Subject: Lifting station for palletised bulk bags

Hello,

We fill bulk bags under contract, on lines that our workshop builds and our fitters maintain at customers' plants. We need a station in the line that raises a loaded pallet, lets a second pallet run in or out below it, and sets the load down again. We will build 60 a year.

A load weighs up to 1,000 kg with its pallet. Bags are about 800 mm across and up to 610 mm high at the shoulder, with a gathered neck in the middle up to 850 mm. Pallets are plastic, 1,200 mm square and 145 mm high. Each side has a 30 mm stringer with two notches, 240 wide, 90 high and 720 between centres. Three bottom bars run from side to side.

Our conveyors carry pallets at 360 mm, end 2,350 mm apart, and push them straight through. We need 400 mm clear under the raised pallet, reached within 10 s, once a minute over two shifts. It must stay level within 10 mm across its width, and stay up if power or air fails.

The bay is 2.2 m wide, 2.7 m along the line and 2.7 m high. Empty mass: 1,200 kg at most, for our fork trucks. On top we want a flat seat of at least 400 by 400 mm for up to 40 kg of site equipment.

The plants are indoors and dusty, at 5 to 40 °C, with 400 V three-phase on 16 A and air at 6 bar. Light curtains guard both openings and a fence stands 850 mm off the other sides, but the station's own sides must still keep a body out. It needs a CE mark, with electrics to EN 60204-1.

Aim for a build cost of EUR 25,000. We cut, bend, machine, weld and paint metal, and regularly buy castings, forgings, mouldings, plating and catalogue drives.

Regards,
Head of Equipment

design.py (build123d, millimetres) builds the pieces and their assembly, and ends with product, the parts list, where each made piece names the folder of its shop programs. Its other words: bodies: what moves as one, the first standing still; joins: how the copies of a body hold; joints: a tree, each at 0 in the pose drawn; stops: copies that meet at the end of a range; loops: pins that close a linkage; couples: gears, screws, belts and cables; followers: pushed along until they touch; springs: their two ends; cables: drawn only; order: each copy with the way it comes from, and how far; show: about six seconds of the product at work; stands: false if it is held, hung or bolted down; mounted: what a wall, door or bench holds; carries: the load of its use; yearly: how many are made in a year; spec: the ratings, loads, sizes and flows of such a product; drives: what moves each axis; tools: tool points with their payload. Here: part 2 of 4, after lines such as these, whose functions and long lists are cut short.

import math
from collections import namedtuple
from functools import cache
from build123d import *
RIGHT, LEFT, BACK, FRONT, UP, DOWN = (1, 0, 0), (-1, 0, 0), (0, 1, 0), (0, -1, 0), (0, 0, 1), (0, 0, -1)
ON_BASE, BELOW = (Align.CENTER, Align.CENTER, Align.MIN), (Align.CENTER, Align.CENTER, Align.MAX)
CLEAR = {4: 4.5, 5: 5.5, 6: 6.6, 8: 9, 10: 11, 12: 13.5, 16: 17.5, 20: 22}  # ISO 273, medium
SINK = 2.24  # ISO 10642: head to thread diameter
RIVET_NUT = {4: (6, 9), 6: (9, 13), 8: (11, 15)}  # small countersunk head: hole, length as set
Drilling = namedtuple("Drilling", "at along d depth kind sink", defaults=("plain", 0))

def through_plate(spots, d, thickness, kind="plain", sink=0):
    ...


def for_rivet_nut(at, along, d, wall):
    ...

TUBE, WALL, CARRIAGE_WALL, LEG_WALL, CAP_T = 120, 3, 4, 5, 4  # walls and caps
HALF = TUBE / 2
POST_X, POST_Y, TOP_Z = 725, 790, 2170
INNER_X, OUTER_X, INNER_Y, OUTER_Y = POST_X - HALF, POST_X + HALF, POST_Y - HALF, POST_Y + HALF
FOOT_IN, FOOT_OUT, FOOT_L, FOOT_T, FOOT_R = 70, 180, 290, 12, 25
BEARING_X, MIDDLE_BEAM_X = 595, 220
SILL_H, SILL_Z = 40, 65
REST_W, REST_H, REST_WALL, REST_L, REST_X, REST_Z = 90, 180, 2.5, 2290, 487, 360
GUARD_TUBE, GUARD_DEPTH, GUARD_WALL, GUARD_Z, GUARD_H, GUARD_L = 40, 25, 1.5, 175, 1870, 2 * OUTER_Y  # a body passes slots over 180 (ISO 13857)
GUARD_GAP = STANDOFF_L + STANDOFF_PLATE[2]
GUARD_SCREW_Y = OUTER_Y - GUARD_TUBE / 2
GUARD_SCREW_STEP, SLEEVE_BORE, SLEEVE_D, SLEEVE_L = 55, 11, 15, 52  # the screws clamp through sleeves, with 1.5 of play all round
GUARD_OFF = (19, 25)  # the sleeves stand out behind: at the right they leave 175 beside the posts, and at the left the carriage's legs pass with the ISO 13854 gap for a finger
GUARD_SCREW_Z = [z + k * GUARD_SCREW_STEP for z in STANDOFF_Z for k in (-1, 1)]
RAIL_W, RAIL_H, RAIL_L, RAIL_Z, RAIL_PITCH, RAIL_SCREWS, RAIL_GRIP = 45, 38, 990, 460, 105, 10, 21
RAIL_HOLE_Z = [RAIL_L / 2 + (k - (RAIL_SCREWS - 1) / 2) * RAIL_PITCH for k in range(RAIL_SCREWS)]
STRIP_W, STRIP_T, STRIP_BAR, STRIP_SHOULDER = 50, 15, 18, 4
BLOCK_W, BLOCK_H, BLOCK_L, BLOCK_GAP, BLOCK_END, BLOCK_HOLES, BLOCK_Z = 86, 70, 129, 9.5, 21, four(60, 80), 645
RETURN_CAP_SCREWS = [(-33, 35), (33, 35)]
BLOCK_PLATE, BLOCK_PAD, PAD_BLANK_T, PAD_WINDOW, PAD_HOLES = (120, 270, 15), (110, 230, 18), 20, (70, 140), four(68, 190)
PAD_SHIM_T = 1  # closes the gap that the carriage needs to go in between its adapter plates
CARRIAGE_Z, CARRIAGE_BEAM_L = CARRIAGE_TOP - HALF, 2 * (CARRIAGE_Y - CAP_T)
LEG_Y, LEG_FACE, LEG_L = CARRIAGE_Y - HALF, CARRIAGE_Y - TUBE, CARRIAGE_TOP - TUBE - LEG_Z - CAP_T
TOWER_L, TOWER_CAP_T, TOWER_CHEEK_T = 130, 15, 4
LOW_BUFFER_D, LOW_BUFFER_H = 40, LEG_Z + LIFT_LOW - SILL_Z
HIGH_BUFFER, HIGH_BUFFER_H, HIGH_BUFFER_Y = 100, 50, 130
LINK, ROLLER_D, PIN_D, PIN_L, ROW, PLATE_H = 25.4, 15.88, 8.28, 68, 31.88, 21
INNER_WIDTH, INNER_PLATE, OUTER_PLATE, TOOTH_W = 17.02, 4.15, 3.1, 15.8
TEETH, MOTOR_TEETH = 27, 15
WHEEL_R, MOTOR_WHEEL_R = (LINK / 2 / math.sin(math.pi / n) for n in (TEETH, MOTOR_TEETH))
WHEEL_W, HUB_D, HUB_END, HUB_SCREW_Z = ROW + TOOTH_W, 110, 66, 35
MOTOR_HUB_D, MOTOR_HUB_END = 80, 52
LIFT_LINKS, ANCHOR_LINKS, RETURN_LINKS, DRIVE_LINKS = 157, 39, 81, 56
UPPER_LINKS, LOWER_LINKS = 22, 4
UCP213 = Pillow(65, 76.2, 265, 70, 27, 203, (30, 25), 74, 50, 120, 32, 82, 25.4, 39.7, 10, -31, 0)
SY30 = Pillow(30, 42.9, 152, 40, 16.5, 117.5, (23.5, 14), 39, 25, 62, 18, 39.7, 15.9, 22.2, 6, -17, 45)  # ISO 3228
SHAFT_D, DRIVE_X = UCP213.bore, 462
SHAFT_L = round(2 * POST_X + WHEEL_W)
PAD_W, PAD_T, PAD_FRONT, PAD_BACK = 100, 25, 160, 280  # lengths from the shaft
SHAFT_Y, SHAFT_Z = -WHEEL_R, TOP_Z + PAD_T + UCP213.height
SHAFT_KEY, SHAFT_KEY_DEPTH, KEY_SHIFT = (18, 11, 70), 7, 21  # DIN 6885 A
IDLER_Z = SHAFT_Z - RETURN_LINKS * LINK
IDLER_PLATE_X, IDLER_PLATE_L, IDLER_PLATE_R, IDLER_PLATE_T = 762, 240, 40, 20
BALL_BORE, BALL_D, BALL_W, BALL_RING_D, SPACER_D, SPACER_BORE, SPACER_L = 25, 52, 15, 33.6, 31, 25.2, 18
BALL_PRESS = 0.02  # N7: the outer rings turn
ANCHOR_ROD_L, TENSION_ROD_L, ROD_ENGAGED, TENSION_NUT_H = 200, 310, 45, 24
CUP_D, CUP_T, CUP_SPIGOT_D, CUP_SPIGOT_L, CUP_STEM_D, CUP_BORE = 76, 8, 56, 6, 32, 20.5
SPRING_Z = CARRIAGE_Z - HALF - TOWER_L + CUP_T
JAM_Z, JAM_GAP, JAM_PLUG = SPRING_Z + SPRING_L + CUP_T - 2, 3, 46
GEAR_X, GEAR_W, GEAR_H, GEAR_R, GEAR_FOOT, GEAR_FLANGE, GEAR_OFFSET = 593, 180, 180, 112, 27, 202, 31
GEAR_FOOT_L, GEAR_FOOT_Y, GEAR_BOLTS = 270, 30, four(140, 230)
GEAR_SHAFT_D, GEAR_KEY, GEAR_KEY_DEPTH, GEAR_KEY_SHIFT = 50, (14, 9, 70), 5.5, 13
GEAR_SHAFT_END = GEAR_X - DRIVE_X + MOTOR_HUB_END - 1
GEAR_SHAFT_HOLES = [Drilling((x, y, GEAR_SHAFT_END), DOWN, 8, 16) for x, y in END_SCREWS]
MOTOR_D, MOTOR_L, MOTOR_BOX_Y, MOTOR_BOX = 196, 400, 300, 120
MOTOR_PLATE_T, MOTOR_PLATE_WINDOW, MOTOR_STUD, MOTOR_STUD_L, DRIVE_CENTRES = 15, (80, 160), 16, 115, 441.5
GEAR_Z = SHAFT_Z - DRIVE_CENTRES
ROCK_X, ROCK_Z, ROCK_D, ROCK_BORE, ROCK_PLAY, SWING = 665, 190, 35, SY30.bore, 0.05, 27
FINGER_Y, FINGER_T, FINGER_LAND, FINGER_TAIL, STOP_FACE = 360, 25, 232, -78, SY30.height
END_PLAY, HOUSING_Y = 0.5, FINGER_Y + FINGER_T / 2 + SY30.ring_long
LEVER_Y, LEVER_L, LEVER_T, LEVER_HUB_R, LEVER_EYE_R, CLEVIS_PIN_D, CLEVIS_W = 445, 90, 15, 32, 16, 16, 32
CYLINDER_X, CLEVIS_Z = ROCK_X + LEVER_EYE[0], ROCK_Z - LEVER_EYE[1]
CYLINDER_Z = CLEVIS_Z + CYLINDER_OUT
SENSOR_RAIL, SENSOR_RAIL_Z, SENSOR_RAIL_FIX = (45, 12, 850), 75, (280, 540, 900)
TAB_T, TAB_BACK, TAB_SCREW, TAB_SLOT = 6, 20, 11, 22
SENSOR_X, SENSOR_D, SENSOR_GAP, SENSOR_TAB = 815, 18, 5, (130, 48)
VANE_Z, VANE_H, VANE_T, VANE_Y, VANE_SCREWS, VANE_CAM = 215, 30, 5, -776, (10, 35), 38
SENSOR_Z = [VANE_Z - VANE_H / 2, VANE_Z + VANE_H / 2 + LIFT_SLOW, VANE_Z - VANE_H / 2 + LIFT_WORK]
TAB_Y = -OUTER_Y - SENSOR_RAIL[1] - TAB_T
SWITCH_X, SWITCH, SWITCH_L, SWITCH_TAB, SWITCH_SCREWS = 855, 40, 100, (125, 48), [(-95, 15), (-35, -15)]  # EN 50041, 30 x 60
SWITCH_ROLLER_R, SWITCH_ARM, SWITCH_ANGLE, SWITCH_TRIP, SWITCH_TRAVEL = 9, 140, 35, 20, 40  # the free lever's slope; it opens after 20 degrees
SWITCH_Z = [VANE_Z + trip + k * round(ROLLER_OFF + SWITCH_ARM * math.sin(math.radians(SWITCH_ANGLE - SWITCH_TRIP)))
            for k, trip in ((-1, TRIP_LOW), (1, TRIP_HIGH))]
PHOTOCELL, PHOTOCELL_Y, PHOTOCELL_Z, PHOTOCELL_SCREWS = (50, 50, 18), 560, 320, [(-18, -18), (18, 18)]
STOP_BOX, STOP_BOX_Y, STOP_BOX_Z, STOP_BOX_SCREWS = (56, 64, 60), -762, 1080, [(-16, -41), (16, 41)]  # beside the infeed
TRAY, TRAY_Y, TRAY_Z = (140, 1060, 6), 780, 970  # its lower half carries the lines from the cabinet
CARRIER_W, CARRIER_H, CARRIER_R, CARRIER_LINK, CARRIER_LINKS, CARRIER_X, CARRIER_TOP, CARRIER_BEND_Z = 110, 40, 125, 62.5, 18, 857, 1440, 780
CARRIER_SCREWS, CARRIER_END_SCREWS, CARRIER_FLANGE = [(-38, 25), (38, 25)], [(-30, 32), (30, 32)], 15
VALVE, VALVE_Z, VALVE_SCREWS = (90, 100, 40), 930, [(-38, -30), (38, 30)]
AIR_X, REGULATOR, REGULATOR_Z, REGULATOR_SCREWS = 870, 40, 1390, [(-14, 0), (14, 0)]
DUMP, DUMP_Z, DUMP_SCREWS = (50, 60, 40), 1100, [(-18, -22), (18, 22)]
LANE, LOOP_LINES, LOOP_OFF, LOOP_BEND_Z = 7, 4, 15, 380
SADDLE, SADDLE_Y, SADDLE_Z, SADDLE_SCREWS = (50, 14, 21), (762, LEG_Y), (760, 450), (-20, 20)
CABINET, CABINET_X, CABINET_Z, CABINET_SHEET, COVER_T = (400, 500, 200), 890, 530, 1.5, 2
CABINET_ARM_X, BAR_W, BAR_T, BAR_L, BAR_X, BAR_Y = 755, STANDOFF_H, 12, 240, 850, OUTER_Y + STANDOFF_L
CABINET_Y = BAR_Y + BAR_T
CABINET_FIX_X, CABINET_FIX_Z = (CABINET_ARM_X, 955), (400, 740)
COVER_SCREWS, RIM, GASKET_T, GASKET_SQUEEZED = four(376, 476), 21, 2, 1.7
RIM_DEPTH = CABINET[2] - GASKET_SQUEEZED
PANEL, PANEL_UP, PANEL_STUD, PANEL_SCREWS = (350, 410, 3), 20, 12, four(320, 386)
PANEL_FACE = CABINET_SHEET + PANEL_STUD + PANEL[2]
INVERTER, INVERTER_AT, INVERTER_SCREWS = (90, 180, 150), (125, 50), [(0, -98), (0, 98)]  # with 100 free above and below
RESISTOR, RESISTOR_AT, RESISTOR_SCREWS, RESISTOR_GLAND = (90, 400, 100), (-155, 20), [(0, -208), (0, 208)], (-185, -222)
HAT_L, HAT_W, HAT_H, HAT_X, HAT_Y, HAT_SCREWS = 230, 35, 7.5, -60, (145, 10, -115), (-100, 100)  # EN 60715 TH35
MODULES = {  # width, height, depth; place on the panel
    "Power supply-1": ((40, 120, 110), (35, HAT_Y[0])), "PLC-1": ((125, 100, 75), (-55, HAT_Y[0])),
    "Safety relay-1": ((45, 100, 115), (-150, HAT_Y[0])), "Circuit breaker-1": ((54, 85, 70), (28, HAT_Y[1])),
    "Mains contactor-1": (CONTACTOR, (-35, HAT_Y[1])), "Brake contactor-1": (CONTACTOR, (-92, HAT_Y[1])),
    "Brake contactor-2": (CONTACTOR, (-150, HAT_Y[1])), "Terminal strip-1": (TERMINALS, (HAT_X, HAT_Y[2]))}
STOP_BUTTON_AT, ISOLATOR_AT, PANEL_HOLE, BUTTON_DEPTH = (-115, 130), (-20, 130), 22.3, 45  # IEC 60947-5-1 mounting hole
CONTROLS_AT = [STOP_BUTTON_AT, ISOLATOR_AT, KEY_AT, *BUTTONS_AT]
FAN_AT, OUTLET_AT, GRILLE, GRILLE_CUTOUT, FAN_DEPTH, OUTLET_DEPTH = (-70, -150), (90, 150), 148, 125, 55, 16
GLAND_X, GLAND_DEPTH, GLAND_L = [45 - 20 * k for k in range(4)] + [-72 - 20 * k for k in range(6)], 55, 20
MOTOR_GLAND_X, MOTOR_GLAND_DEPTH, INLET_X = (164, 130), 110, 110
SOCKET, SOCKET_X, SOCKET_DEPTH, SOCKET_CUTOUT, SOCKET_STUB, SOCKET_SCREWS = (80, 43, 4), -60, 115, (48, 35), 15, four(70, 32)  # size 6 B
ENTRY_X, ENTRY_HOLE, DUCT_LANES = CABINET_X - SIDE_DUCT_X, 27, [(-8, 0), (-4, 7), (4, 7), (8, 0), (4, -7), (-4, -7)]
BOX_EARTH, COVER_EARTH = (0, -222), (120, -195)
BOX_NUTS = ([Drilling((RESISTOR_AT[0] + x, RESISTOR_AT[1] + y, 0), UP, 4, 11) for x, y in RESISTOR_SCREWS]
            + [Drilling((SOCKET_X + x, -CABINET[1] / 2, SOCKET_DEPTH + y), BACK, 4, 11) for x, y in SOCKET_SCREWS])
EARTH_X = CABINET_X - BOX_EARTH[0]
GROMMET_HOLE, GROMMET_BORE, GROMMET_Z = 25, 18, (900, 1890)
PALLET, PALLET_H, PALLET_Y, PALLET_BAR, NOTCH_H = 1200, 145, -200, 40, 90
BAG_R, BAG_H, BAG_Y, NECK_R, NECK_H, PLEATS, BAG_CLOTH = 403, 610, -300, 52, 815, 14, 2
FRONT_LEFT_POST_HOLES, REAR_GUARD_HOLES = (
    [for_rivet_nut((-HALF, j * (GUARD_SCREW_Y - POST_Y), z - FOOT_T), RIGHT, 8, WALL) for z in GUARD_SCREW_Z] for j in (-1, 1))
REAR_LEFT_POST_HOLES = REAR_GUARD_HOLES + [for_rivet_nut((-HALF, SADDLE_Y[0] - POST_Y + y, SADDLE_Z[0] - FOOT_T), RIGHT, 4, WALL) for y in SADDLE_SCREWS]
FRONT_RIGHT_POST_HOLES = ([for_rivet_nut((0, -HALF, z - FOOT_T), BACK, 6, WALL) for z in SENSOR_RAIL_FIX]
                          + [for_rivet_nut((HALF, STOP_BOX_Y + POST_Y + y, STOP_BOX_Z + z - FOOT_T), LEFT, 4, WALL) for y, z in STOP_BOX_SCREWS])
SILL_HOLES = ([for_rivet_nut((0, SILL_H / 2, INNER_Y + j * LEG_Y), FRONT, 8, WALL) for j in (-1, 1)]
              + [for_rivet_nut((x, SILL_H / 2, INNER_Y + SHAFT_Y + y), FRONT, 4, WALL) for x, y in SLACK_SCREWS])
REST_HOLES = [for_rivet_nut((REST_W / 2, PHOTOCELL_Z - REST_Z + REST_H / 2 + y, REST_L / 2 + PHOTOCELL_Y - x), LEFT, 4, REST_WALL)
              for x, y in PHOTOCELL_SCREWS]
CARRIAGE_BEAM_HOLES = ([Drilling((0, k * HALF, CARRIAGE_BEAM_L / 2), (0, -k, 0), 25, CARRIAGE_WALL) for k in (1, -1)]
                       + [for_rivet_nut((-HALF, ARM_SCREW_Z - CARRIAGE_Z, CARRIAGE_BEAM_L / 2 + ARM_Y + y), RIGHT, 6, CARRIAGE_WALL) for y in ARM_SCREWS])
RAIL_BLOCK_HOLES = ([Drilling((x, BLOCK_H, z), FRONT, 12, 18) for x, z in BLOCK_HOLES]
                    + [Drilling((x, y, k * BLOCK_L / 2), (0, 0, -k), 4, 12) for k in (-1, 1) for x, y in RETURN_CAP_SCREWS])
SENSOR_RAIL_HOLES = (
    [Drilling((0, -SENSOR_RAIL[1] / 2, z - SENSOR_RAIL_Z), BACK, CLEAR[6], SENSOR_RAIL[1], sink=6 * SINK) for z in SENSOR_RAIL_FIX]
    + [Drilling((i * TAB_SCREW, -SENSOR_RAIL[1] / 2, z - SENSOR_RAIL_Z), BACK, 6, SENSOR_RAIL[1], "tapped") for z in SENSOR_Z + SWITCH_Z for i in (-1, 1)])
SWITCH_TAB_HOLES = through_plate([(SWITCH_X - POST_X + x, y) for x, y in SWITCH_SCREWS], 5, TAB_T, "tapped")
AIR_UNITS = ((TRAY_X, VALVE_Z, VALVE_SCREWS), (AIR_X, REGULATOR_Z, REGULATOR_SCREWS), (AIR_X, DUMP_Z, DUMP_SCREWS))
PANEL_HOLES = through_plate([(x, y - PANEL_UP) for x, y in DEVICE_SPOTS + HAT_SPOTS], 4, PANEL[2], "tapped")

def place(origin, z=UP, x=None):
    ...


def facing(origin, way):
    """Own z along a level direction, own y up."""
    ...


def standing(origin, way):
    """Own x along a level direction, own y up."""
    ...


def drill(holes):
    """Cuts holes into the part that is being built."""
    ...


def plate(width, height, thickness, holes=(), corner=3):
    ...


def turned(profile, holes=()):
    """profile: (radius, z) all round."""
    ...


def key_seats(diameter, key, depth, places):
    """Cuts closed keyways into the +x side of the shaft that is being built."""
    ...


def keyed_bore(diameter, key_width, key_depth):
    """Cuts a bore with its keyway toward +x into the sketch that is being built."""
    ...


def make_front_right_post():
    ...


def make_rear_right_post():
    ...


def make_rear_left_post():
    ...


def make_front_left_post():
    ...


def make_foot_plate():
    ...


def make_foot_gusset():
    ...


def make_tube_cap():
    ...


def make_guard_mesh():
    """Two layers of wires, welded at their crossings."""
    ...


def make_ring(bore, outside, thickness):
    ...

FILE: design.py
def sprocket_rim(teeth):
    """Two rows of teeth about z = 0, with a gap on +x."""
    radius, step, seat = LINK / 2 / math.sin(math.pi / teeth), 360 / teeth, ROLLER_D / 2 + 0.08
    seat_end = Vector(radius, 0) + Vector(-seat, 0).rotate(Axis.Z, -60)
    tip = Vector(radius + 6, 0).rotate(Axis.Z, step / 2 - math.degrees(1.8 / radius))
    with BuildPart() as part:
        with BuildSketch(Plane.XY.offset(-WHEEL_W / 2), Plane.XY.offset(WHEEL_W / 2 - TOOTH_W)):
            with BuildLine():
                for k in range(teeth):
                    a, b, c, d, e = (Vector(p).rotate(Axis.Z, k * step) for p in
                                     ((tip.X, -tip.Y), (seat_end.X, -seat_end.Y), (radius - seat, 0), seat_end, tip))
                    Line(a, b)
                    ThreePointArc(b, c, d)
                    Polyline(d, e, a.rotate(Axis.Z, step))
            make_face()
        extrude(amount=TOOTH_W)
        Cylinder(radius - 15, WHEEL_W)
    return part.part


def keyed_sprocket(teeth, bore, key, key_depth, hub_d, hub_end):
    with BuildPart() as part:
        add(sprocket_rim(teeth))
        Cylinder(hub_d / 2, hub_end, align=ON_BASE)
        chamfer(part.edges().sort_by(Axis.Z)[-1], 2)
        with BuildSketch():
            Circle(bore / 2)
            Rectangle(bore / 2 + key[1] - key_depth + 0.3, key[0], align=(Align.MIN, Align.CENTER))
        extrude(amount=hub_end, both=True, mode=Mode.SUBTRACT)
        drill([Drilling((hub_d / 2, 0, HUB_SCREW_Z), LEFT, 10, (hub_d - bore) / 2),
               Drilling((0, 0, hub_end), DOWN, bore, 1, sink=bore + 2), Drilling((0, 0, -WHEEL_W / 2), UP, bore, 1, sink=bore + 2)])
    return part.part


def make_shaft_sprocket():
    return keyed_sprocket(TEETH, SHAFT_D, SHAFT_KEY, SHAFT_KEY_DEPTH, HUB_D, HUB_END)


def make_motor_sprocket():
    return keyed_sprocket(MOTOR_TEETH, GEAR_SHAFT_D, GEAR_KEY, GEAR_KEY_DEPTH, MOTOR_HUB_D, MOTOR_HUB_END)


def make_return_sprocket():
    with BuildPart() as part:
        add(sprocket_rim(TEETH))
        Cylinder(BALL_D / 2 - 3, WHEEL_W, mode=Mode.SUBTRACT)
        drill([Drilling((0, 0, k * WHEEL_W / 2), (0, 0, -k), BALL_D - BALL_PRESS, (WHEEL_W - SPACER_L) / 2, sink=BALL_D + 1) for k in (-1, 1)])
    return part.part


def wrap(big, small, distance, bow=0):
    """The pitch line round a wheel at the origin and one below it, anticlockwise from +x: length along it -> point. Its +x run may bow out."""
    lean = math.asin((big - small) / distance)
    run, over, under = distance * math.cos(lean), big * (math.pi + 2 * lean), small * (math.pi - 2 * lean)

    def on(radius, y, angle, onward=0):
        return (radius * math.cos(angle) - onward * math.sin(angle), y + radius * math.sin(angle) + onward * math.cos(angle))

    def point(length):
        length = (length + big * lean) % (over + under + 2 * run)
        if length < over + run:
            return on(big, 0, min(length, over) / big - lean, max(length - over, 0))
        length -= over + run
        onward = max(length - under, 0)
        return on(small + bow * math.sin(math.pi * onward / run) ** 2, -distance, math.pi + lean + min(length, under) / small, onward)
    return point


def pins(line, start, count, pitch=LINK):
    """The joints of a chain of count links that lies along a pitch line."""
    points = [line(start)]
    for _ in range(count):
        start += pitch
        for _ in range(4):
            start += pitch - math.dist(line(start), points[-1])
        points.append(line(start))
    return points


def link_places(points):
    return [Pos((a[0] + b[0]) / 2, (a[1] + b[1]) / 2) * Rot(0, 0, math.degrees(math.atan2(b[1] - a[1], b[0] - a[0]))) for a, b in zip(points, points[1:])]


def drive_pins():
    """The slack run bows out by as much as closes the chain."""
    least, most = 0, LINK
    while most - least > 0.001:
        bow = (least + most) / 2
        points = pins(wrap(WHEEL_R, MOTOR_WHEEL_R, DRIVE_CENTRES, bow), 0, DRIVE_LINKS)
        least, most = (bow, most) if points[-1][1] > 0 else (least, bow)
    return points


LIFT_PINS = pins(wrap(WHEEL_R, WHEEL_R, SHAFT_Z - IDLER_Z), -ANCHOR_LINKS * LINK, LIFT_LINKS)
DRIVE_PINS = drive_pins()
UPPER_PIN_Z, LOWER_PIN_Z = SHAFT_Z + LIFT_PINS[0][1], SHAFT_Z + LIFT_PINS[-1][1]


def mesh_angle(points, wheel_z):
    """Turns a lower sprocket's gap onto the chain's lowest roller."""
    x, y = min(points, key=lambda point: point[1])
    return math.degrees(math.atan2(y + SHAFT_Z - wheel_z, x))


def chain_link(plates, pin_d, pin_l, bore=0):
    """plates: (middle, thickness) of each side plate."""
    with BuildPart() as part:
        for middle, thickness in plates:
            with BuildSketch(Plane.XY.offset(middle - thickness / 2)):
                with GridLocations(LINK, 0, 2, 1):
                    Circle(PLATE_H / 2)
                Rectangle(LINK, 16)
            extrude(amount=thickness)
        with GridLocations(LINK, 0, 2, 1):
            Cylinder(pin_d / 2, pin_l)
            if bore:
                Cylinder(bore / 2, PIN_L, mode=Mode.SUBTRACT)
    return part.solid()


def roller_chain(points):
    inner = chain_link([(k * (INNER_WIDTH + INNER_PLATE) / 2, INNER_PLATE) for k in (-1, 1)], ROLLER_D, INNER_WIDTH, PIN_D + 0.12)
    outer = chain_link([(0, 2 * OUTER_PLATE)] + [(k * (ROW - OUTER_PLATE / 2), OUTER_PLATE) for k in (-1, 1)], PIN_D, PIN_L)
    places = link_places(points)
    return Compound([at * outer for at in places[::2]] + [at * Pos(0, 0, k * ROW / 2) * inner for at in places[1::2] for k in (-1, 1)])


def make_lift_chain():
    return roller_chain(LIFT_PINS[UPPER_LINKS:-LOWER_LINKS])


def make_upper_chain_end():
    return roller_chain(LIFT_PINS[:UPPER_LINKS + 1])


def make_lower_chain_end():
    return roller_chain(LIFT_PINS[::-1][:LOWER_LINKS + 1])


def make_drive_chain():
    return roller_chain(DRIVE_PINS)


def pillow_housing(unit):
    """With the shaft along z and its base toward -y."""
    skirt, shoulder = (unit.bolts - unit.slot[0]) / 2 - 6, unit.base / 2 - unit.height
    flare = math.degrees(math.atan2(shoulder, skirt) + math.acos(unit.crown / math.hypot(skirt, shoulder)))
    with BuildPart() as part:
        with BuildSketch():
            with BuildLine():
                crown = CenterArc((0, 0), unit.crown, flare, 180 - 2 * flare)
                Polyline(crown @ 1, (-skirt, shoulder), (skirt, shoulder), crown @ 0)
            make_face()
        extrude(amount=unit.neck / 2, both=True)
        fillet(part.edges().filter_by(Plane.XY), unit.neck // 6)
        with BuildSketch(Plane.XZ.offset(unit.height)):
            RectangleRounded(unit.length, unit.width, unit.width / 8)
            with GridLocations(unit.bolts, 0, 2, 1):
                SlotOverall(*unit.slot, mode=Mode.SUBTRACT)
        extrude(amount=-unit.base)
        Cylinder(unit.insert_d / 2 - 4, unit.width, mode=Mode.SUBTRACT)
        Cylinder(unit.insert_d / 2, unit.insert_w, mode=Mode.SUBTRACT)  # the spherical seat
        with Locations(Rot(0, 0, unit.nipple) * place((0, unit.crown - 2, 0), BACK)):  # grease nipple
            Cylinder(5.5, 6, align=ON_BASE)
            Cylinder(3.2, 13, align=ON_BASE)
    return part.part


def inner_ring(unit):
    with BuildPart() as part:
        with Locations((0, 0, -unit.ring_long)):
            add(make_ring(unit.bore, unit.ring_d, unit.ring_long + unit.ring_short))
        chamfer(part.edges().filter_by(GeomType.CIRCLE), 1)
        Cylinder((unit.ring_d + unit.insert_d) / 4, unit.insert_w / 2)  # the balls
        Cylinder(unit.bore / 2, unit.insert_w / 2, mode=Mode.SUBTRACT)
        drill([Drilling((unit.ring_d / 2, 0, unit.screw_z), LEFT, unit.screw, unit.ring_d / 2)])
    return part.part


def outer_ring(unit):
    with BuildPart() as part:
        Cylinder(unit.insert_d / 2, unit.insert_w)
        Cylinder(unit.ring_d / 2 + 0.05, unit.insert_w, mode=Mode.SUBTRACT)
        Cylinder((unit.ring_d + unit.insert_d) / 4 + 0.05, unit.insert_w / 2 + 0.1, mode=Mode.SUBTRACT)
    return part.part


def make_pillow_block():
    return pillow_housing(UCP213)


def make_insert_inner_ring():
    return inner_ring(UCP213)


def make_insert_outer_ring():
    return outer_ring(UCP213)


def make_rock_bearing():
    with BuildPart() as part:
        add(pillow_housing(SY30))
        add(outer_ring(SY30))
    return part.part


def make_rock_bearing_ring():
    return inner_ring(SY30)


def make_gearmotor():
    """Output along x through the origin, feet up, motor toward +y."""
    with BuildPart() as part:
        with BuildSketch(Plane.YZ) as side:
            Polygon((-GEAR_R, -GEAR_R), (GEAR_FLANGE - 15, -GEAR_R + 25), (GEAR_FLANGE - 15, GEAR_H - 30), (-GEAR_R, GEAR_H - 10), align=None)
            fillet(side.vertices().sort_by(Axis.Y)[0], 90)
        extrude(amount=GEAR_W / 2 - 10, both=True)
        fillet(part.edges().filter_by(Plane.YZ), 10)
        Cylinder(58, GEAR_W, rotation=(0, 90, 0))  # bearing bosses with their lip seals
        with Locations([(x, GEAR_FOOT_Y + y, 0) for x, y in GEAR_BOLTS]):
            Cylinder(19, 2 * GEAR_H, mode=Mode.SUBTRACT)
        with BuildSketch(Plane((0, GEAR_FOOT_Y, GEAR_H))):
            RectangleRounded(GEAR_W, GEAR_FOOT_L, 10)
            with Locations(GEAR_BOLTS):
                Circle(CLEAR[MOTOR_STUD] / 2, mode=Mode.SUBTRACT)
        extrude(amount=-GEAR_FOOT)
        motor = Plane((0, GEAR_FLANGE, GEAR_OFFSET), x_dir=RIGHT, z_dir=BACK)
        with Locations(motor.location):
            Cylinder(80, 40)
        with BuildSketch(motor.offset(20)):  # ribbed stator housing
            Circle(MOTOR_D / 2 - 16)
            with PolarLocations(MOTOR_D / 2 - 12, 24):
                Rectangle(18, 4)
        extrude(amount=MOTOR_L / 2)
        with BuildSketch(motor.offset(20 + MOTOR_L / 2)):  # cowl over brake, encoder and fan
            Circle(MOTOR_D / 2)
        extrude(amount=MOTOR_L / 2 - 20)
        fillet(part.edges().sort_by(Axis.Y)[-1], 20)
        with BuildSketch(motor.offset(MOTOR_L)):
            with GridLocations(20, 20, 5, 5):
                Rectangle(14, 14)
        extrude(amount=-3, mode=Mode.SUBTRACT)
        with Locations(motor.location * place((MOTOR_D / 2 - 5, 0, MOTOR_L - 110), RIGHT)):  # the brake's hand release, which springs back
            Cylinder(5, 80, align=ON_BASE)
        with BuildSketch(Plane.YZ.offset(70)):  # terminal box
            with Locations((MOTOR_BOX_Y, GEAR_OFFSET)):
                RectangleRounded(MOTOR_BOX, 110, 10)
        extrude(amount=110)
        drill([Drilling((-GEAR_W / 2, 0, 0), RIGHT, GEAR_SHAFT_D + 10.06, GEAR_W - 20)])
        Cylinder(45, 40.1, rotation=(0, 90, 0), mode=Mode.SUBTRACT)
    return part.part


def make_gearmotor_shaft():
    face, end, seat = GEAR_X - DRIVE_X - WHEEL_W / 2, GEAR_SHAFT_END, GEAR_SHAFT_D / 2
    with BuildPart() as part:
        add(turned([(0, -60), (seat + 5, -60), (seat + 5, -20), (44, -20), (44, 20), (seat + 5, 20), (seat + 5, face), (seat, face),
                    (seat, end - 1), (seat - 1, end), (0, end)], GEAR_SHAFT_HOLES))
        key_seats(GEAR_SHAFT_D, GEAR_KEY, GEAR_KEY_DEPTH, [GEAR_X - DRIVE_X + GEAR_KEY_SHIFT])
    return part.part


# ---------------------------------------------------------------- guides and buffers
def rail_outline(play=0):
    half = [(RAIL_W / 2, 0), (RAIL_W / 2, 12), (RAIL_W / 2 - 6, 18), (RAIL_W / 2 - 6, 23), (RAIL_W / 2, 29), (RAIL_W / 2, 34), (RAIL_W / 2 - 4, RAIL_H + play)]
    return [(x + play, y) for x, y in half] + [(-x - play, y) for x, y in half[::-1]]


def make_profile_rail():
    with BuildPart() as part:
        with BuildSketch():
            Polygon(*rail_outline(), align=None)
        extrude(amount=RAIL_L)
        with Locations([place((0, RAIL_H, z), BACK) for z in RAIL_HOLE_Z]):
            CounterBoreHole(7, 10, RAIL_H - RAIL_GRIP, RAIL_H)
    return part.part


def make_rail_block():
    with BuildPart() as part:
        with BuildSketch():
            with Locations((0, (BLOCK_H + BLOCK_GAP) / 2)):
                RectangleRounded(BLOCK_W, BLOCK_H - BLOCK_GAP, 1)
            Polygon(*rail_outline(0.05), align=None, mode=Mode.SUBTRACT)
        extrude(amount=BLOCK_L / 2, both=True)
        drill(RAIL_BLOCK_HOLES)
    return part.part


def make_ball_return_cap():
    with BuildPart() as part:
        with BuildSketch():
            with Locations((0, (BLOCK_H + BLOCK_GAP) / 2)):
                RectangleRounded(BLOCK_W - 1, BLOCK_H - BLOCK_GAP - 2, 4)
            Polygon(*rail_outline(0.4), align=None, mode=Mode.SUBTRACT)
        extrude(amount=BLOCK_END / 2, both=True)
        drill(through_plate(RETURN_CAP_SCREWS, CLEAR[4], BLOCK_END))
    return part.part


def make_top_buffer():
    with BuildPart() as part:
        with BuildSketch():
            RectangleRounded(HIGH_BUFFER, HIGH_BUFFER, 5)
        extrude(amount=HIGH_BUFFER_H)
        Cylinder(6, 20, align=BELOW)
    return part.part


def make_bottom_buffer():
    with BuildPart() as part:
        Cylinder(LOW_BUFFER_D / 2, LOW_BUFFER_H, align=ON_BASE)
        fillet(part.edges().sort_by(Axis.Z)[-1], 3)
        Cylinder(4, 20, align=BELOW)
    return part.part


# ---------------------------------------------------------------- sensor mounts
def make_sensor_strip():
    with BuildPart() as part:
        Box(*SENSOR_RAIL, align=ON_BASE)
        drill(SENSOR_RAIL_HOLES)
    return part.part


def tab(length, height, holes):
    """Reaches along x from the middle of the sensor strip; its slots set the switching height."""
    with BuildPart() as part:
        with BuildSketch():
            with Locations((length / 2 - TAB_BACK, 0)):
                RectangleRounded(length, height, 4)
            with GridLocations(2 * TAB_SCREW, 0, 2, 1):
                SlotOverall(TAB_SLOT, CLEAR[6], rotation=90, mode=Mode.SUBTRACT)
        extrude(amount=TAB_T / 2, both=True)
        drill(holes)
    return part.part


def make_sensor_tab():
    return tab(*SENSOR_TAB, through_plate([(SENSOR_X - POST_X, 0)], SENSOR_D + 0.5, TAB_T))


def make_switch_tab():
    return tab(*SWITCH_TAB, SWITCH_TAB_HOLES)


# ---------------------------------------------------------------- electrics and air: bought units, by their outsides
def case(width, height, depth, screws=(), screw=4):
    """A small unit that stands on z = 0, with screw holes right through it."""
    with BuildPart() as part:
        with BuildSketch():
            RectangleRounded(width, height, 3)
        extrude(amount=depth)
        drill([Drilling((x, y, 0), UP, CLEAR[screw], depth) for x, y in screws])
    return part.part


def proximity_sensor(face, plug):
    """M18 x 1, with its sensing face toward -z and its M12 plug toward +z; z = 0 is the front of the plate that holds it."""
    return turned([(0, face), (SENSOR_D / 2, face), (SENSOR_D / 2, plug - 16), (7, plug - 16), (7, plug - 4), (4, plug), (0, plug)])


def make_height_sensor():
    return proximity_sensor(TAB_Y - (VANE_Y - VANE_T / 2 - SENSOR_GAP), 24)


def make_jam_sensor():
    return proximity_sensor(CUP_D / 2 + JAM_GAP - HALF, JAM_PLUG)


def make_limit_switch():
    """EN 50041 body along -x from the face that its lever's shaft leaves."""
    with BuildPart() as part:
        with Locations((-SWITCH_L / 2 - 15, 0, 0)):
            add(case(SWITCH_L - 30, SWITCH, SWITCH))
        with Locations((-16, 0, SWITCH / 2)):
            Box(32, 32, 32)
        drill([Drilling((x, y, 0), UP, CLEAR[5], SWITCH) for x, y in SWITCH_SCREWS]
              + [Drilling((0, 0, SWITCH / 2), LEFT, 8.06, 20), Drilling((-15.95, 0, SWITCH / 2), LEFT, 14, 4.1)])
    return part.part


def make_switch_lever():
    """Its shaft lies along z and its arm along x."""
    with BuildPart() as part:
        add(turned([(0, -20), (6, -20), (6, -16), (4, -16), (4, 1), (9, 1), (9, 9), (0, 9)]))
        with BuildSketch(Plane.XY.offset(2)):
            SlotCenterPoint((SWITCH_ARM / 2, 0), (0, 0), 10)
        extrude(amount=4)
        with Locations((SWITCH_ARM, 0, 2)):
            Cylinder(SWITCH_ROLLER_R, 20, align=BELOW)
    return part.part


def make_photocell():
    with BuildPart() as part:
        add(case(*PHOTOCELL, PHOTOCELL_SCREWS))
        with Locations([place((x, PHOTOCELL[1] / 2, PHOTOCELL[2] / 2), BACK) for x in (-10, 6)]):
            Cylinder(6, 3)
    return part.part


def make_valve_block():
    with BuildPart() as part:
        add(case(*VALVE, VALVE_SCREWS, 5))
        with BuildSketch(Plane.XY.offset(VALVE[2])):
            with GridLocations(28, 0, 2, 1):
                RectangleRounded(22, 130, 3)
        extrude(amount=24)
    return part.part


def make_filter_regulator():
    with BuildPart() as part:
        add(case(REGULATOR, REGULATOR, REGULATOR, REGULATOR_SCREWS, 5))
        with Locations(place((0, 0, REGULATOR / 2), BACK)):
            add(turned([(0, -90), (4, -90), (4, -80), (17, -68), (17, -19), (0, -19)]))
            add(turned([(0, 19), (14, 19), (14, 52), (11, 56), (0, 56)]))
        with Locations((0, 0, REGULATOR)):
            Cylinder(8, 12, align=ON_BASE)
    return part.part


def make_dump_valve():
    with BuildPart() as part:
        add(case(*DUMP, DUMP_SCREWS, 5))
        with Locations((0, DUMP[1] / 2 + 18, DUMP[2] / 2 + 2)):  # the two pilot coils
            Box(44, 36, 30)
        with Locations(place((10, -DUMP[1] / 2, DUMP[2] / 2 + 5), FRONT)):  # silencer
            Cylinder(9, 36, align=ON_BASE)
        with Locations((0, 0, DUMP[2])):  # knob, with the eye for a padlock
            Cylinder(12, 8, align=ON_BASE)
            Box(5, 24, 22, align=ON_BASE)
        drill([Drilling((2.5, 0, DUMP[2] + 15), LEFT, 7, 5)])
    return part.part


def make_cable_chain():
    """Hangs from its fixed end at the origin, turns toward +x and rises again; its width lies along z."""
    def line(length):
        down, bend = CARRIER_TOP - CARRIER_BEND_Z, math.pi * CARRIER_R
        angle = min(max(length - down, 0), bend) / CARRIER_R
        return (CARRIER_R * (1 - math.cos(angle)), max(length - down - bend, 0) - min(length, down) - CARRIER_R * math.sin(angle))

    with BuildPart() as link:
        with BuildSketch(Plane.XY.offset(-CARRIER_W / 2), Plane.XY.offset(CARRIER_W / 2 - 8)):
            end, rim = CARRIER_LINK / 2 - 0.2, CARRIER_H / 2 - 1
            Polygon((-end, -rim), (end, -rim), (end, 0), (end - 6, rim), (6 - end, rim), (-end, 0), align=None)
        extrude(amount=8)
        with GridLocations(0, 2 * rim - 4, 1, 2):
            Box(34, 4, CARRIER_W)
    with BuildPart() as fixed_end:
        with Locations((0, 22.2, 0)):
            Box(CARRIER_H, 44, CARRIER_W)
        with Locations((5, 22.2, 0)):
            Box(CARRIER_H, 44, CARRIER_W - 16, mode=Mode.SUBTRACT)
        drill([Drilling((-CARRIER_H / 2, y, z), RIGHT, CLEAR[6], 5) for z, y in CARRIER_SCREWS])
    return Compound([fixed_end.solid()] + [at * link.solid() for at in link_places(pins(line, 0, CARRIER_LINKS, CARRIER_LINK))])


def make_cable_chain_end():
    """The moving end: a flange under the tow arm, and two cheeks that reach into the last link."""
    with BuildPart() as part:
        with Locations((0, 12, 0)):
            Box(CARRIER_W - 10, 64, CARRIER_FLANGE, align=BELOW)
        with GridLocations(CARRIER_W - 23, 0, 2, 1):
            Box(6, 24, 100, align=BELOW)
        drill([Drilling((x, y, 0), DOWN, 6, CARRIER_FLANGE) for x, y in CARRIER_END_SCREWS])
    return part.part


def make_hose_saddle():
    with BuildPart() as part:
        add(case(*SADDLE, [(x, 0) for x in SADDLE_SCREWS]))
        with BuildSketch(Plane.XZ):
            with Locations((0, LOOP_OFF)):
                SlotOverall(LOOP_LINES * LANE, LANE)
        extrude(amount=SADDLE[1] / 2, both=True, mode=Mode.SUBTRACT)
    return part.part


def make_entry_seal():
    hole = ENTRY_HOLE / 2
    return turned([(0, -3), (hole + 3, -3), (hole + 3, 0), (hole, 0), (hole, CABINET_SHEET), (hole + 1.5, CABINET_SHEET), (hole, 5), (0, 5)],
                  [Drilling((x, y, -3), UP, 5, 8) for x, y in DUCT_LANES])


def make_earth_lug():
    with BuildPart() as part:
        add(make_ring(6.4, 12, 1))
        with Locations((0, -9, 0)):
            Box(6, 9, 1, align=ON_BASE)
        with Locations(place((0, -12, 3), FRONT)):
            Cylinder(2.8, 10, align=ON_BASE)
    return part.part


def earth_stud(at, way):
    """Adds an M6 stud with its nut to the part that is being built."""
    with Locations(place(at, way)):
        Cylinder(5.5, 7, align=ON_BASE)
        Cylinder(3, 14, align=ON_BASE)


def make_grommet():
    hole, bore = GROMMET_HOLE / 2, GROMMET_BORE / 2
    return turned([(bore, -3), (hole + 3, -3), (hole + 3, 0), (hole, 0), (hole, WALL), (hole + 1.5, WALL), (hole, WALL + 3), (bore, WALL + 3)])


def make_cabinet():
    """Lies on its back, with its glands, its CEE inlet and the studs for the panel."""
    width, height, depth = *CABINET[:2], RIM_DEPTH
    glands = ([((x, -height / 2, GLAND_DEPTH), FRONT, 5) for x in GLAND_X]
              + [((x, height / 2, MOTOR_GLAND_DEPTH), BACK, d) for x, d in zip(MOTOR_GLAND_X, (13, 7))] + [((*RESISTOR_GLAND, 0), DOWN, 8)])
    with BuildPart() as part:
        with BuildSketch():
            RectangleRounded(width, height, 4)
        extrude(amount=depth)
        with BuildSketch(Plane.XY.offset(CABINET_SHEET)):
            RectangleRounded(width - 2 * CABINET_SHEET, height - 2 * CABINET_SHEET, 2.5)
        extrude(amount=depth - 2 * CABINET_SHEET, mode=Mode.SUBTRACT)
        with Locations((0, 0, depth)):
            Box(width - 2 * RIM, height - 2 * RIM, CABINET_SHEET, align=BELOW, mode=Mode.SUBTRACT)
        with Locations([(x, y, depth) for x, y in COVER_SCREWS]):  # closed rivet nuts
            Cylinder(6, 14, align=BELOW)
        with Locations([place(nut.at, nut.along) for nut in BOX_NUTS]):
            Cylinder(4, 12.5, align=ON_BASE)
        with Locations((SOCKET_X, -height / 2, SOCKET_DEPTH)):
            Box(SOCKET_CUTOUT[0], 4 * CABINET_SHEET, SOCKET_CUTOUT[1], mode=Mode.SUBTRACT)
        with Locations([(x, y + PANEL_UP, CABINET_SHEET) for x, y in PANEL_SCREWS]):
            Cylinder(7, PANEL_STUD, align=ON_BASE)
        for at, way, cable in glands:
            with Locations(place(at, way)):
                Cylinder(cable / 2 + 5, GLAND_L, align=ON_BASE)
                Cylinder(cable / 2 + 0.1, 2 * GLAND_L, mode=Mode.SUBTRACT)
        with Locations(place((INLET_X, -height / 2, MOTOR_GLAND_DEPTH), FRONT)):
            add(turned([(0, -20), (25, -20), (25, 0), (38, 0), (38, 6), (31, 6), (31, 50), (28, 50), (28, 12), (0, 12)]))
        drill([Drilling((x, y, depth), DOWN, 6, 10) for x, y in COVER_SCREWS]
              + [Drilling((x, y + PANEL_UP, CABINET_SHEET), UP, 6, PANEL_STUD) for x, y in PANEL_SCREWS]
              + [Drilling((CABINET_X - x, z - CABINET_Z, 0), UP, CLEAR[8], CABINET_SHEET) for x in CABINET_FIX_X for z in CABINET_FIX_Z]
              + [Drilling((ENTRY_X, -height / 2, GLAND_DEPTH), BACK, ENTRY_HOLE, CABINET_SHEET)] + BOX_NUTS)
        earth_stud((*BOX_EARTH, CABINET_SHEET), UP)
        earth_stud((*BOX_EARTH, 0), DOWN)
    return part.part


def make_cover_gasket():
    with BuildPart() as part:
        add(plate(*CABINET[:2], GASKET_T, through_plate(COVER_SCREWS, CLEAR[6], GASKET_T), corner=4))
        Box(CABINET[0] - 2 * RIM, CABINET[1] - 2 * RIM, GASKET_T, mode=Mode.SUBTRACT)
    return part.part


def make_cabinet_cover():
    with BuildPart() as part:
        add(plate(*CABINET[:2], COVER_T, corner=4))
        drill(through_plate(COVER_SCREWS, CLEAR[6], COVER_T) + through_plate(CONTROLS_AT, PANEL_HOLE, COVER_T))
        with Locations(FAN_AT, OUTLET_AT):
            Box(GRILLE_CUTOUT, GRILLE_CUTOUT, COVER_T, mode=Mode.SUBTRACT)
        earth_stud((*COVER_EARTH, -COVER_T / 2), DOWN)
    return part.part


def make_outlet_filter(depth=OUTLET_DEPTH):
    """A louvred grille on a collar whose barbs snap behind the cover; z = 0 is the cover's face."""
    with BuildPart() as part:
        add(case(GRILLE, GRILLE, 5))
        Box(GRILLE_CUTOUT, GRILLE_CUTOUT, depth, align=BELOW)
        Box(GRILLE_CUTOUT - 3, GRILLE_CUTOUT - 3, depth, align=BELOW, mode=Mode.SUBTRACT)
        with GridLocations(60, 13, 2, 9):
            Box(55, 8, 5, align=ON_BASE, mode=Mode.SUBTRACT)
        with BuildSketch(Plane.XZ):
            Polygon((GRILLE_CUTOUT / 2, -COVER_T), (GRILLE_CUTOUT / 2, -COVER_T - 4), (GRILLE_CUTOUT / 2 + 0.6, -COVER_T), align=None)
            mirror(about=Plane.YZ)
        extrude(amount=10, both=True)
    return part.part


def make_filter_fan():
    with BuildPart() as part:
        add(make_outlet_filter(FAN_DEPTH))
        with BuildSketch(Plane.XY.offset(-FAN_DEPTH)):  # the fan's ring, struts and hub
            Rectangle(GRILLE_CUTOUT, GRILLE_CUTOUT)
            Circle(58, mode=Mode.SUBTRACT)
            Circle(24)
            with PolarLocations(40, 4):
                Rectangle(40, 4)
        extrude(amount=25)
    return part.part


def make_cabinet_panel():
    return plate(*PANEL, PANEL_HOLES + through_plate(PANEL_SCREWS, CLEAR[6], PANEL[2]))


def lugged(size, screws):
    """A unit on a sheet foot that stands out above and below it."""
    with BuildPart() as part:
        add(case(*size))
        add(case(size[0] - 10, size[1] + 32, 2, screws))
    return part.part


def make_inverter():
    with BuildPart() as part:
        add(lugged(INVERTER, INVERTER_SCREWS))
        with Locations((0, 0, 25)), GridLocations(10, 0, 8, 1):  # heat sink
            Box(6, INVERTER[1], 40, mode=Mode.SUBTRACT)
        with Locations((0, 40, INVERTER[2])):  # keypad
            Box(60, 70, 6)
    return part.part

def make_braking_resistor():
    with BuildPart() as part:
        add(lugged(RESISTOR, RESISTOR_SCREWS))
        with Locations((0, 0, RESISTOR[2])), GridLocations(38, 20, 2, 17):  # the slots of its guard
            Box(30, 6, 4, mode=Mode.SUBTRACT)
    return part.part


def make_line_socket():
    """Bulkhead housing with its insert; z = 0 is the cabinet's wall."""
    with BuildPart() as part:
        add(case(*SOCKET, SOCKET_SCREWS))
        add(case(60, SOCKET[1], 29))
        Box(SOCKET_CUTOUT[0] - 1, SOCKET_CUTOUT[1] - 1, SOCKET_STUB, align=BELOW)
        with Locations((0, 0, 29)), GridLocations(7, 7, 6, 4):
            Box(3, 3, 10, align=BELOW, mode=Mode.SUBTRACT)
    return part.part


def make_hat_rail():
    half = [(13.5, 0), (13.5, HAT_H - 1), (HAT_W / 2, HAT_H - 1), (HAT_W / 2, HAT_H), (12.5, HAT_H), (12.5, 1)]
    with BuildPart() as part:
        with BuildSketch(Plane.YZ):
            Polygon(*half, *[(-y, z) for y, z in half[::-1]], align=None)
        extrude(amount=HAT_L / 2, both=True)
        drill([Drilling((x, 0, 0), UP, CLEAR[4], 1) for x in HAT_SCREWS])
    return part.part


def make_module(width, height, depth):
    """A unit whose foot clips round a TH35 rail; z = 0 is the panel."""
    with BuildPart() as part:
        with Locations((0, 0, 3)):
            Box(width, height, depth - 15, align=ON_BASE)
            Box(width, height / 2, depth, align=ON_BASE)
        Box(width, HAT_W - 1.2, HAT_H, align=ON_BASE, mode=Mode.SUBTRACT)
        with Locations((0, 0, HAT_H)):
            Box(width, HAT_W, 1, align=BELOW, mode=Mode.SUBTRACT)
        with Locations((0, 0, depth - 12)), GridLocations(10, height * 0.75, width // 10, 2):  # terminal screws
            Box(5, 5, 8, mode=Mode.SUBTRACT)
    return part.part


def make_stop_button():
    return turned([(0, -BUTTON_DEPTH), (11, -BUTTON_DEPTH), (11, 0), (15, 0), (15, 12), (10, 12), (10, 20), (20, 20), (20, 28), (14, 34), (0, 35)])


def make_stop_box():
    """Stands on z = 0, and takes its button in the face toward -x."""
    with BuildPart() as part:
        add(lugged(STOP_BOX, STOP_BOX_SCREWS))
        with Locations(place((0, -STOP_BOX[1] / 2, STOP_BOX[2] / 2), FRONT)):  # its gland
            Cylinder(7.5, GLAND_L, align=ON_BASE)
        drill([Drilling((-STOP_BOX[0] / 2, 0, STOP_BOX[2] / 2), RIGHT, 22, BUTTON_DEPTH + 3),
               Drilling((0, 0, STOP_BOX[2] / 2), FRONT, 5.2, STOP_BOX[1] / 2 + GLAND_L)])
    return part.part


def make_push_button():
    return turned([(0, -BUTTON_DEPTH), (11, -BUTTON_DEPTH), (11, 0), (15, 0), (15, 10), (12, 10), (12, 8), (0, 8)])


def make_key_switch():
    with BuildPart() as part:
        add(make_push_button())
        Cylinder(9, 16, align=ON_BASE)
        Box(2.5, 20, 40, align=ON_BASE)
    return part.part


def make_isolator():
    with BuildPart() as part:
        add(case(64, 64, 8))
        Cylinder(11, 60, align=BELOW)
        Cylinder(24, 18, align=ON_BASE)
        Box(12, 56, 34, align=ON_BASE)
    return part.part


# ---------------------------------------------------------------- the load
def make_pallet():
    across = (PALLET - PALLET_BAR) / 2
    with BuildPart() as part:
        with GridLocations(PALLET - 30, 0, 2, 1):  # side stringers
            Box(30, PALLET, PALLET_H, align=ON_BASE)
        with BuildSketch(Plane.YZ):
            with GridLocations(2 * FINGER_Y, 0, 2, 1):
                RectangleRounded(240, 2 * NOTCH_H, 25)
        extrude(amount=PALLET, both=True, mode=Mode.SUBTRACT)
        with GridLocations(0, across, 1, 3):  # bottom bars, each with a post in the middle
            Box(PALLET, PALLET_BAR, 22, align=ON_BASE)
            Box(45, PALLET_BAR, 95, align=ON_BASE)
        with Locations((0, 0, 95)), GridLocations(0, across / 3, 1, 7):  # bearers
            Box(PALLET, PALLET_BAR, 30, align=ON_BASE)
        with Locations((0, 0, PALLET_H)), GridLocations(146, 0, 7, 1):  # slats
            Box(95, PALLET - 10, 20, align=BELOW)
    return part.part


def bag_body(inset):
    # radius and height up the side; then height, radius and depth of the pleats, from the shoulder seam to the tied neck
    side = [(BAG_R - 22, inset), (BAG_R - 2, 30), (BAG_R - 6, 62), (BAG_R, 95), (BAG_R - 3, 135), (BAG_R, 200), (BAG_R, 400),
            (BAG_R - 1, 455), (BAG_R - 7, 480), (BAG_R - 1, 510), (BAG_R - 2, 560), (BAG_R - 4, BAG_H - 14)]
    gathers = [(BAG_H, BAG_R - 14, 1), (BAG_H + 62, 320, 9), (BAG_H + 128, 225, 24), (BAG_H + 178, 130, 21), (NECK_H - 11, NECK_R + 12, 10)]
    with BuildPart() as part:
        with BuildSketch(Plane.XZ):
            with BuildLine():
                wall = Spline(*[(radius - inset, height) for radius, height in side])
                seam = ThreePointArc(wall @ 1, (BAG_R - inset, BAG_H - 7), (BAG_R - 7 - inset, BAG_H - inset))
                Polyline(seam @ 1, (0, BAG_H - inset), (0, inset), wall @ 0)
            make_face()
        revolve(axis=Axis.Z)
        for height, radius, depth in gathers:
            with BuildSketch(Plane.XY.offset(height - inset)):
                with BuildLine():
                    for k in range(PLEATS):
                        ThreePointArc(*[Vector(r - inset, 0).rotate(Axis.Z, (k + n / 2) * 360 / PLEATS)
                                        for n, r in enumerate((radius - depth, radius, radius - depth))])
                make_face()
        loft()
    return part.part


def make_bulk_bag():
    outside, inside = bag_body(0), bag_body(BAG_CLOTH)
    with BuildPart() as part:
        add(outside)
        with Locations((0, 0, BAG_H)):
            Cylinder(NECK_R - 12, NECK_H - BAG_H + 10, align=ON_BASE)
        with Locations((0, 0, NECK_H + 10)), PolarLocations(NECK_R - 27, 6):
            Cone(12, 6, 14, align=ON_BASE)
        add(inside, mode=Mode.SUBTRACT)
    return part.part


def make_neck_cord():
    with BuildPart() as part:
        Torus(NECK_R - 1, 11)
    return part.part


# ---------------------------------------------------------------- standard parts
CAP_HEAD = {4: (7, 3), 5: (8.5, 4), 6: (10, 5), 8: (13, 6), 12: (18, 10)}  # ISO 4762: head, key
BUTTON_HEAD = {4: (7.6, 2.2, 2.5), 5: (9.5, 2.75, 3), 6: (10.5, 3.3, 4), 8: (14, 4.4, 5)}  # ISO 7380: head, height, key
HEX_HEAD = {12: (18, 7.5), 20: (30, 12.5)}  # ISO 4017: across flats, height


def hexagon(across, z, height, mode=Mode.ADD):
    with BuildSketch(Plane.XY.offset(z)) as flats:
        RegularPolygon(across / 2, 6, major_radius=False)
    extrude(flats.sketch, amount=height, mode=mode)


@cache
def make_cap_screw(d, length):
    with BuildPart() as part:
        Cylinder(d / 2, length, align=BELOW)
        Cylinder(CAP_HEAD[d][0] / 2, d, align=ON_BASE)
        hexagon(CAP_HEAD[d][1], d, -0.55 * d, Mode.SUBTRACT)
    return part.part


@cache
def make_button_screw(d, length):
    head, height, key = BUTTON_HEAD[d]
    with BuildPart() as part:
        add(turned([(0, -length), (d / 2, -length), (d / 2, 0), (head / 2, 0), (head / 2, 0.3 * height), (0.62 * key, height), (0, height)]))
        hexagon(key, height, -0.6 * height, Mode.SUBTRACT)
    return part.part


@cache
def make_countersunk_screw(d, length):
    with BuildPart() as part:
        add(turned([(0, -length), (d / 2, -length), (d / 2, (1 - SINK) * d / 2), (SINK * d / 2, 0), (0, 0)]))
        hexagon(round(0.65 * d), 0, -0.44 * d, Mode.SUBTRACT)
    return part.part


@cache
def make_set_screw(d, length):
    with BuildPart() as part:
        add(turned([(0, -length), (d / 2 - 0.6, -length), (d / 2, 0.6 - length), (d / 2, 0), (0, 0)]))
        hexagon(d / 2, 0, -0.45 * d, Mode.SUBTRACT)
    return part.part


@cache
def make_hex_bolt(d, length):
    with BuildPart() as part:
        Cylinder(d / 2, length, align=BELOW)
        hexagon(HEX_HEAD[d][0], 0, HEX_HEAD[d][1])
    return part.part


@cache
def make_nut(d, across, height):
    with BuildPart() as part:
        hexagon(across, 0, height)
        Cylinder(d / 2, height, align=ON_BASE, mode=Mode.SUBTRACT)
    return part.part


@cache
def make_rivet_nut(d, wall):
    """As set, flush with the tube's face at z = 0."""
    body, length = RIVET_NUT[d][0] / 2, RIVET_NUT[d][1]
    return turned([(d / 2, 0), (body + 0.5, 0), (body, 0.5), (body, wall), (body + 1.2, wall), (body + 1.2, wall + 1.2),
                   (body, wall + 1.2), (body, length), (d / 2, length)])


@cache
def make_rod(d, length):
    with BuildPart() as part:
        Cylinder(d / 2, length, align=BELOW)
    return part.part


def make_tension_nut():
    with BuildPart() as part:
        add(make_nut(20, 30, 18))
        add(make_ring(20, 28, TENSION_NUT_H))  # the collar with its nylon ring
    return part.part


@cache
def make_key(width, height, length):
    """Lies along z, with its underside on x = 0."""
    with BuildPart() as part:
        with BuildSketch(Plane.YZ):
            SlotOverall(length, width, rotation=90)
        extrude(amount=height)
    return part.part


def make_e_clip(groove, outside, thickness):
    with BuildPart() as part:
        with BuildSketch():
            Circle(outside / 2)
            keyed_bore(groove, 0.82 * groove, outside)
        extrude(amount=thickness)
    return part.part


# ---------------------------------------------------------------- places
CORNERS = [(1, -1), (1, 1), (-1, 1), (-1, -1)]  # front right, rear right, rear left, front left
HANDS = (1, -1)  # right, left
SIDES = [Rot(0, 0, 0), Rot(0, 0, 180)]  # the left carriage is the right one turned round
ENDS = [(side, j) for side in SIDES for j in (-1, 1)]  # in the order of CORNERS
GUIDES = [Pos(i * POST_X, j * INNER_Y) * Rot(0, 0, 90 + 90 * j) for i, j in CORNERS]  # y points away from the post
GUARD_X = [i * (OUTER_X + gap + off + GUARD_DEPTH / 2) for i, gap, off in zip(HANDS, (GUARD_GAP, 0), GUARD_OFF)]
GUARD_SEATS = [facing((x + i * (SLEEVE_L - off - GUARD_DEPTH / 2), j * GUARD_SCREW_Y, z), (i, 0, 0))
               for x, i, off in zip(GUARD_X, HANDS, GUARD_OFF) for j in (-1, 1) for z in GUARD_SCREW_Z]
SHAFT = facing((0, SHAFT_Y, SHAFT_Z), RIGHT)
SPROCKETS = [SHAFT * Pos(0, 0, POST_X) * Rot(180, 0, 0), SHAFT * Pos(0, 0, -POST_X), SHAFT * Pos(0, 0, DRIVE_X) * Rot(180, 0, 0)]
SHAFT_ENDS = [SHAFT * Rot(turn, 0, 0) * Pos(0, 0, SHAFT_L / 2) for turn in (0, 180)]
PILLOWS = [SHAFT * Pos(0, 0, i * BEARING_X) for i in HANDS]
PILLOW_SEATS = [Pos(i * BEARING_X, SHAFT_Y + j * UCP213.bolts / 2, TOP_Z + PAD_T + UCP213.base) for i, j in CORNERS]
AXLES = [facing((i * IDLER_PLATE_X, SHAFT_Y, IDLER_Z), (-i, 0, 0)) for i in HANDS]
GEARBOX = Pos(GEAR_X, SHAFT_Y, GEAR_Z)
OUTPUT = facing((GEAR_X, SHAFT_Y, GEAR_Z), RIGHT) * Rot(0, 0, mesh_angle(DRIVE_PINS, GEAR_Z)) * Rot(180, 0, 0)
MOTOR_WHEEL = OUTPUT * Pos(0, 0, GEAR_X - DRIVE_X)
SPROCKET_ENDS = SHAFT_ENDS + [MOTOR_WHEEL * Pos(0, 0, MOTOR_HUB_END)]
MOTOR_FEET = [GEARBOX * Pos(x, GEAR_FOOT_Y + y, GEAR_H) for x, y in GEAR_BOLTS]
ROCK_BEARINGS = [side * place((ROCK_X, j * HOUSING_Y, ROCK_Z), (0, j, 0), (0, 0, -j)) for side, j in ENDS]
ROCKS = [side * facing((ROCK_X, 0, ROCK_Z), FRONT) * Rot(0, 0, -SWING) for side in SIDES]
STUDS = [side * facing((CYLINDER_X, LEG_FACE, CYLINDER_Z), FRONT) for side in SIDES]
CLEVISES = [side * facing((CYLINDER_X, LEVER_Y - CLEVIS_W / 2, CLEVIS_Z), BACK) for side in SIDES]
TOWERS = [side * place((POST_X, 0, CARRIAGE_Z), way, RIGHT) for side in SIDES for way in (UP, DOWN)]
ANCHORS = [side * place((POST_X, 0, z), way, RIGHT) for side in SIDES for z, way in ((UPPER_PIN_Z, UP), (LOWER_PIN_Z, DOWN))]
CHEEKS = [[side * facing((POST_X, j * (HALF - TOWER_CHEEK_T / 2), CARRIAGE_Z + k * (HALF + TOWER_L / 2)), BACK) for k in (1, -1) for j in (-1, 1)] for side in SIDES]
SPRINGS = [side * Pos(POST_X, 0, SPRING_Z) for side in SIDES]
JAM_SENSORS = [side * facing((POST_X, HALF, JAM_Z), BACK) for side in SIDES]
ADAPTERS = [guide * facing((0, STRIP_T + BLOCK_H, BLOCK_Z), BACK) for guide in GUIDES]
PAD_FACE = BLOCK_PLATE[2] + PAD_SHIM_T
SENSORS = [facing((SENSOR_X, TAB_Y, z), FRONT) for z in SENSOR_Z]
SWITCHES = [facing((SWITCH_X, TAB_Y, z), FRONT) for z in SWITCH_Z]
SLACK_SENSORS = [Pos(i * POST_X, SHAFT_Y, SILL_Z) for i in HANDS]
PHOTOCELLS = [side * facing((REST_X - REST_W / 2, PHOTOCELL_Y, PHOTOCELL_Z), LEFT) for side in SIDES]
VALVES, AIR_INLET, AIR_DUMP = (facing((x, TRAY_Y + TRAY[2], z), BACK) for x, z, spots in AIR_UNITS)
FRONT_STOP = facing((OUTER_X, STOP_BOX_Y, STOP_BOX_Z), RIGHT)
BOX = facing((CABINET_X, CABINET_Y, CABINET_Z), BACK)
ON_PANEL, ON_COVER = BOX * Pos(0, 0, PANEL_FACE), BOX * Pos(0, 0, CABINET[2] + COVER_T)
ON_BACK, ON_FLOOR = BOX * place((*RESISTOR_AT, 0), DOWN, LEFT), BOX * place((SOCKET_X, -CABINET[1] / 2, SOCKET_DEPTH), FRONT, RIGHT)
SADDLES = [facing((-OUTER_X, y, z), LEFT) for y, z in zip(SADDLE_Y, SADDLE_Z)]
FRAME_EARTH = facing((EARTH_X, BAR_Y, CABINET_FIX_Z[0]), FRONT) * Rot(0, 0, -90)
POST_PLACES = [Pos(i * POST_X, j * POST_Y, FOOT_T) for i, j in CORNERS]
SILLS = [facing((i * POST_X, -INNER_Y, SILL_Z - SILL_H / 2), BACK) for i in HANDS]
RESTS = [side * facing((REST_X, -REST_L / 2, REST_Z - REST_H / 2), BACK) for side in SIDES]
CARRIAGE_BEAMS = [side * facing((POST_X, -CARRIAGE_BEAM_L / 2, CARRIAGE_Z), BACK) for side in SIDES]
THIN_TUBES = {"Front right post-1": (POST_PLACES[0], FRONT_RIGHT_POST_HOLES), "Rear left post-1": (POST_PLACES[2], REAR_LEFT_POST_HOLES),
              "Front left post-1": (POST_PLACES[3], FRONT_LEFT_POST_HOLES), "Sill-1": (SILLS[0], SILL_HOLES), "Sill-2": (SILLS[1], SILL_HOLES),
              "Pallet rest-1": (RESTS[0], REST_HOLES), "Pallet rest-2": (RESTS[1], REST_HOLES), "Carriage beam-1": (CARRIAGE_BEAMS[0], CARRIAGE_BEAM_HOLES)}
NUT_KINDS = {"Large rivet nut": (8, WALL), "Rivet nut": (6, WALL), "Small rivet nut": (4, WALL),
             "Tow rivet nut": (6, CARRIAGE_WALL), "Photocell rivet nut": (4, REST_WALL)}
NUT_SEATS = {name: [(host, at * place(hole.at, hole.along)) for host, (at, holes) in THIN_TUBES.items() for hole in holes
                    if hole == for_rivet_nut(hole.at, hole.along, *kind)] for name, kind in NUT_KINDS.items()}

if __name__ == "__main__":
    tube_cap, shaft_sprocket, return_sprocket, lift_chain = make_tube_cap(), make_shaft_sprocket(), make_return_sprocket(), make_lift_chain()
    mesh, rail, washer_20 = make_guard_mesh(), make_profile_rail(), make_ring(21, 37, 3)
    modules = {name: ON_PANEL * Pos(*at) * make_module(*size) for name, (size, at) in MODULES.items()}
    assembly = Compound(children=[
        *[SHAFT * Pos(0, 0, i * POST_X) * lift_chain for i in HANDS],  # Lift chain
        *[SHAFT * Pos(0, 0, i * POST_X) * make_upper_chain_end() for i in HANDS],  # Upper chain end
        *[SHAFT * Pos(0, 0, i * POST_X) * make_lower_chain_end() for i in HANDS],  # Lower chain end
        POST_PLACES[0] * make_front_right_post(),  # Front right post-1
        POST_PLACES[1] * make_rear_right_post(),  # Rear right post-1
        POST_PLACES[2] * make_rear_left_post(),  # Rear left post-1
        POST_PLACES[3] * make_front_left_post(),  # Front left post-1
        *[place((i * POST_X, j * POST_Y, FOOT_T / 2), (0, 0, i * j), (i, 0, 0)) * make_foot_plate() for i, j in CORNERS],  # Foot plate
        *[standing((i * OUTER_X, j * POST_Y, FOOT_T), (i, 0, 0)) * make_foot_gusset() for i, j in CORNERS],  # Foot gusset
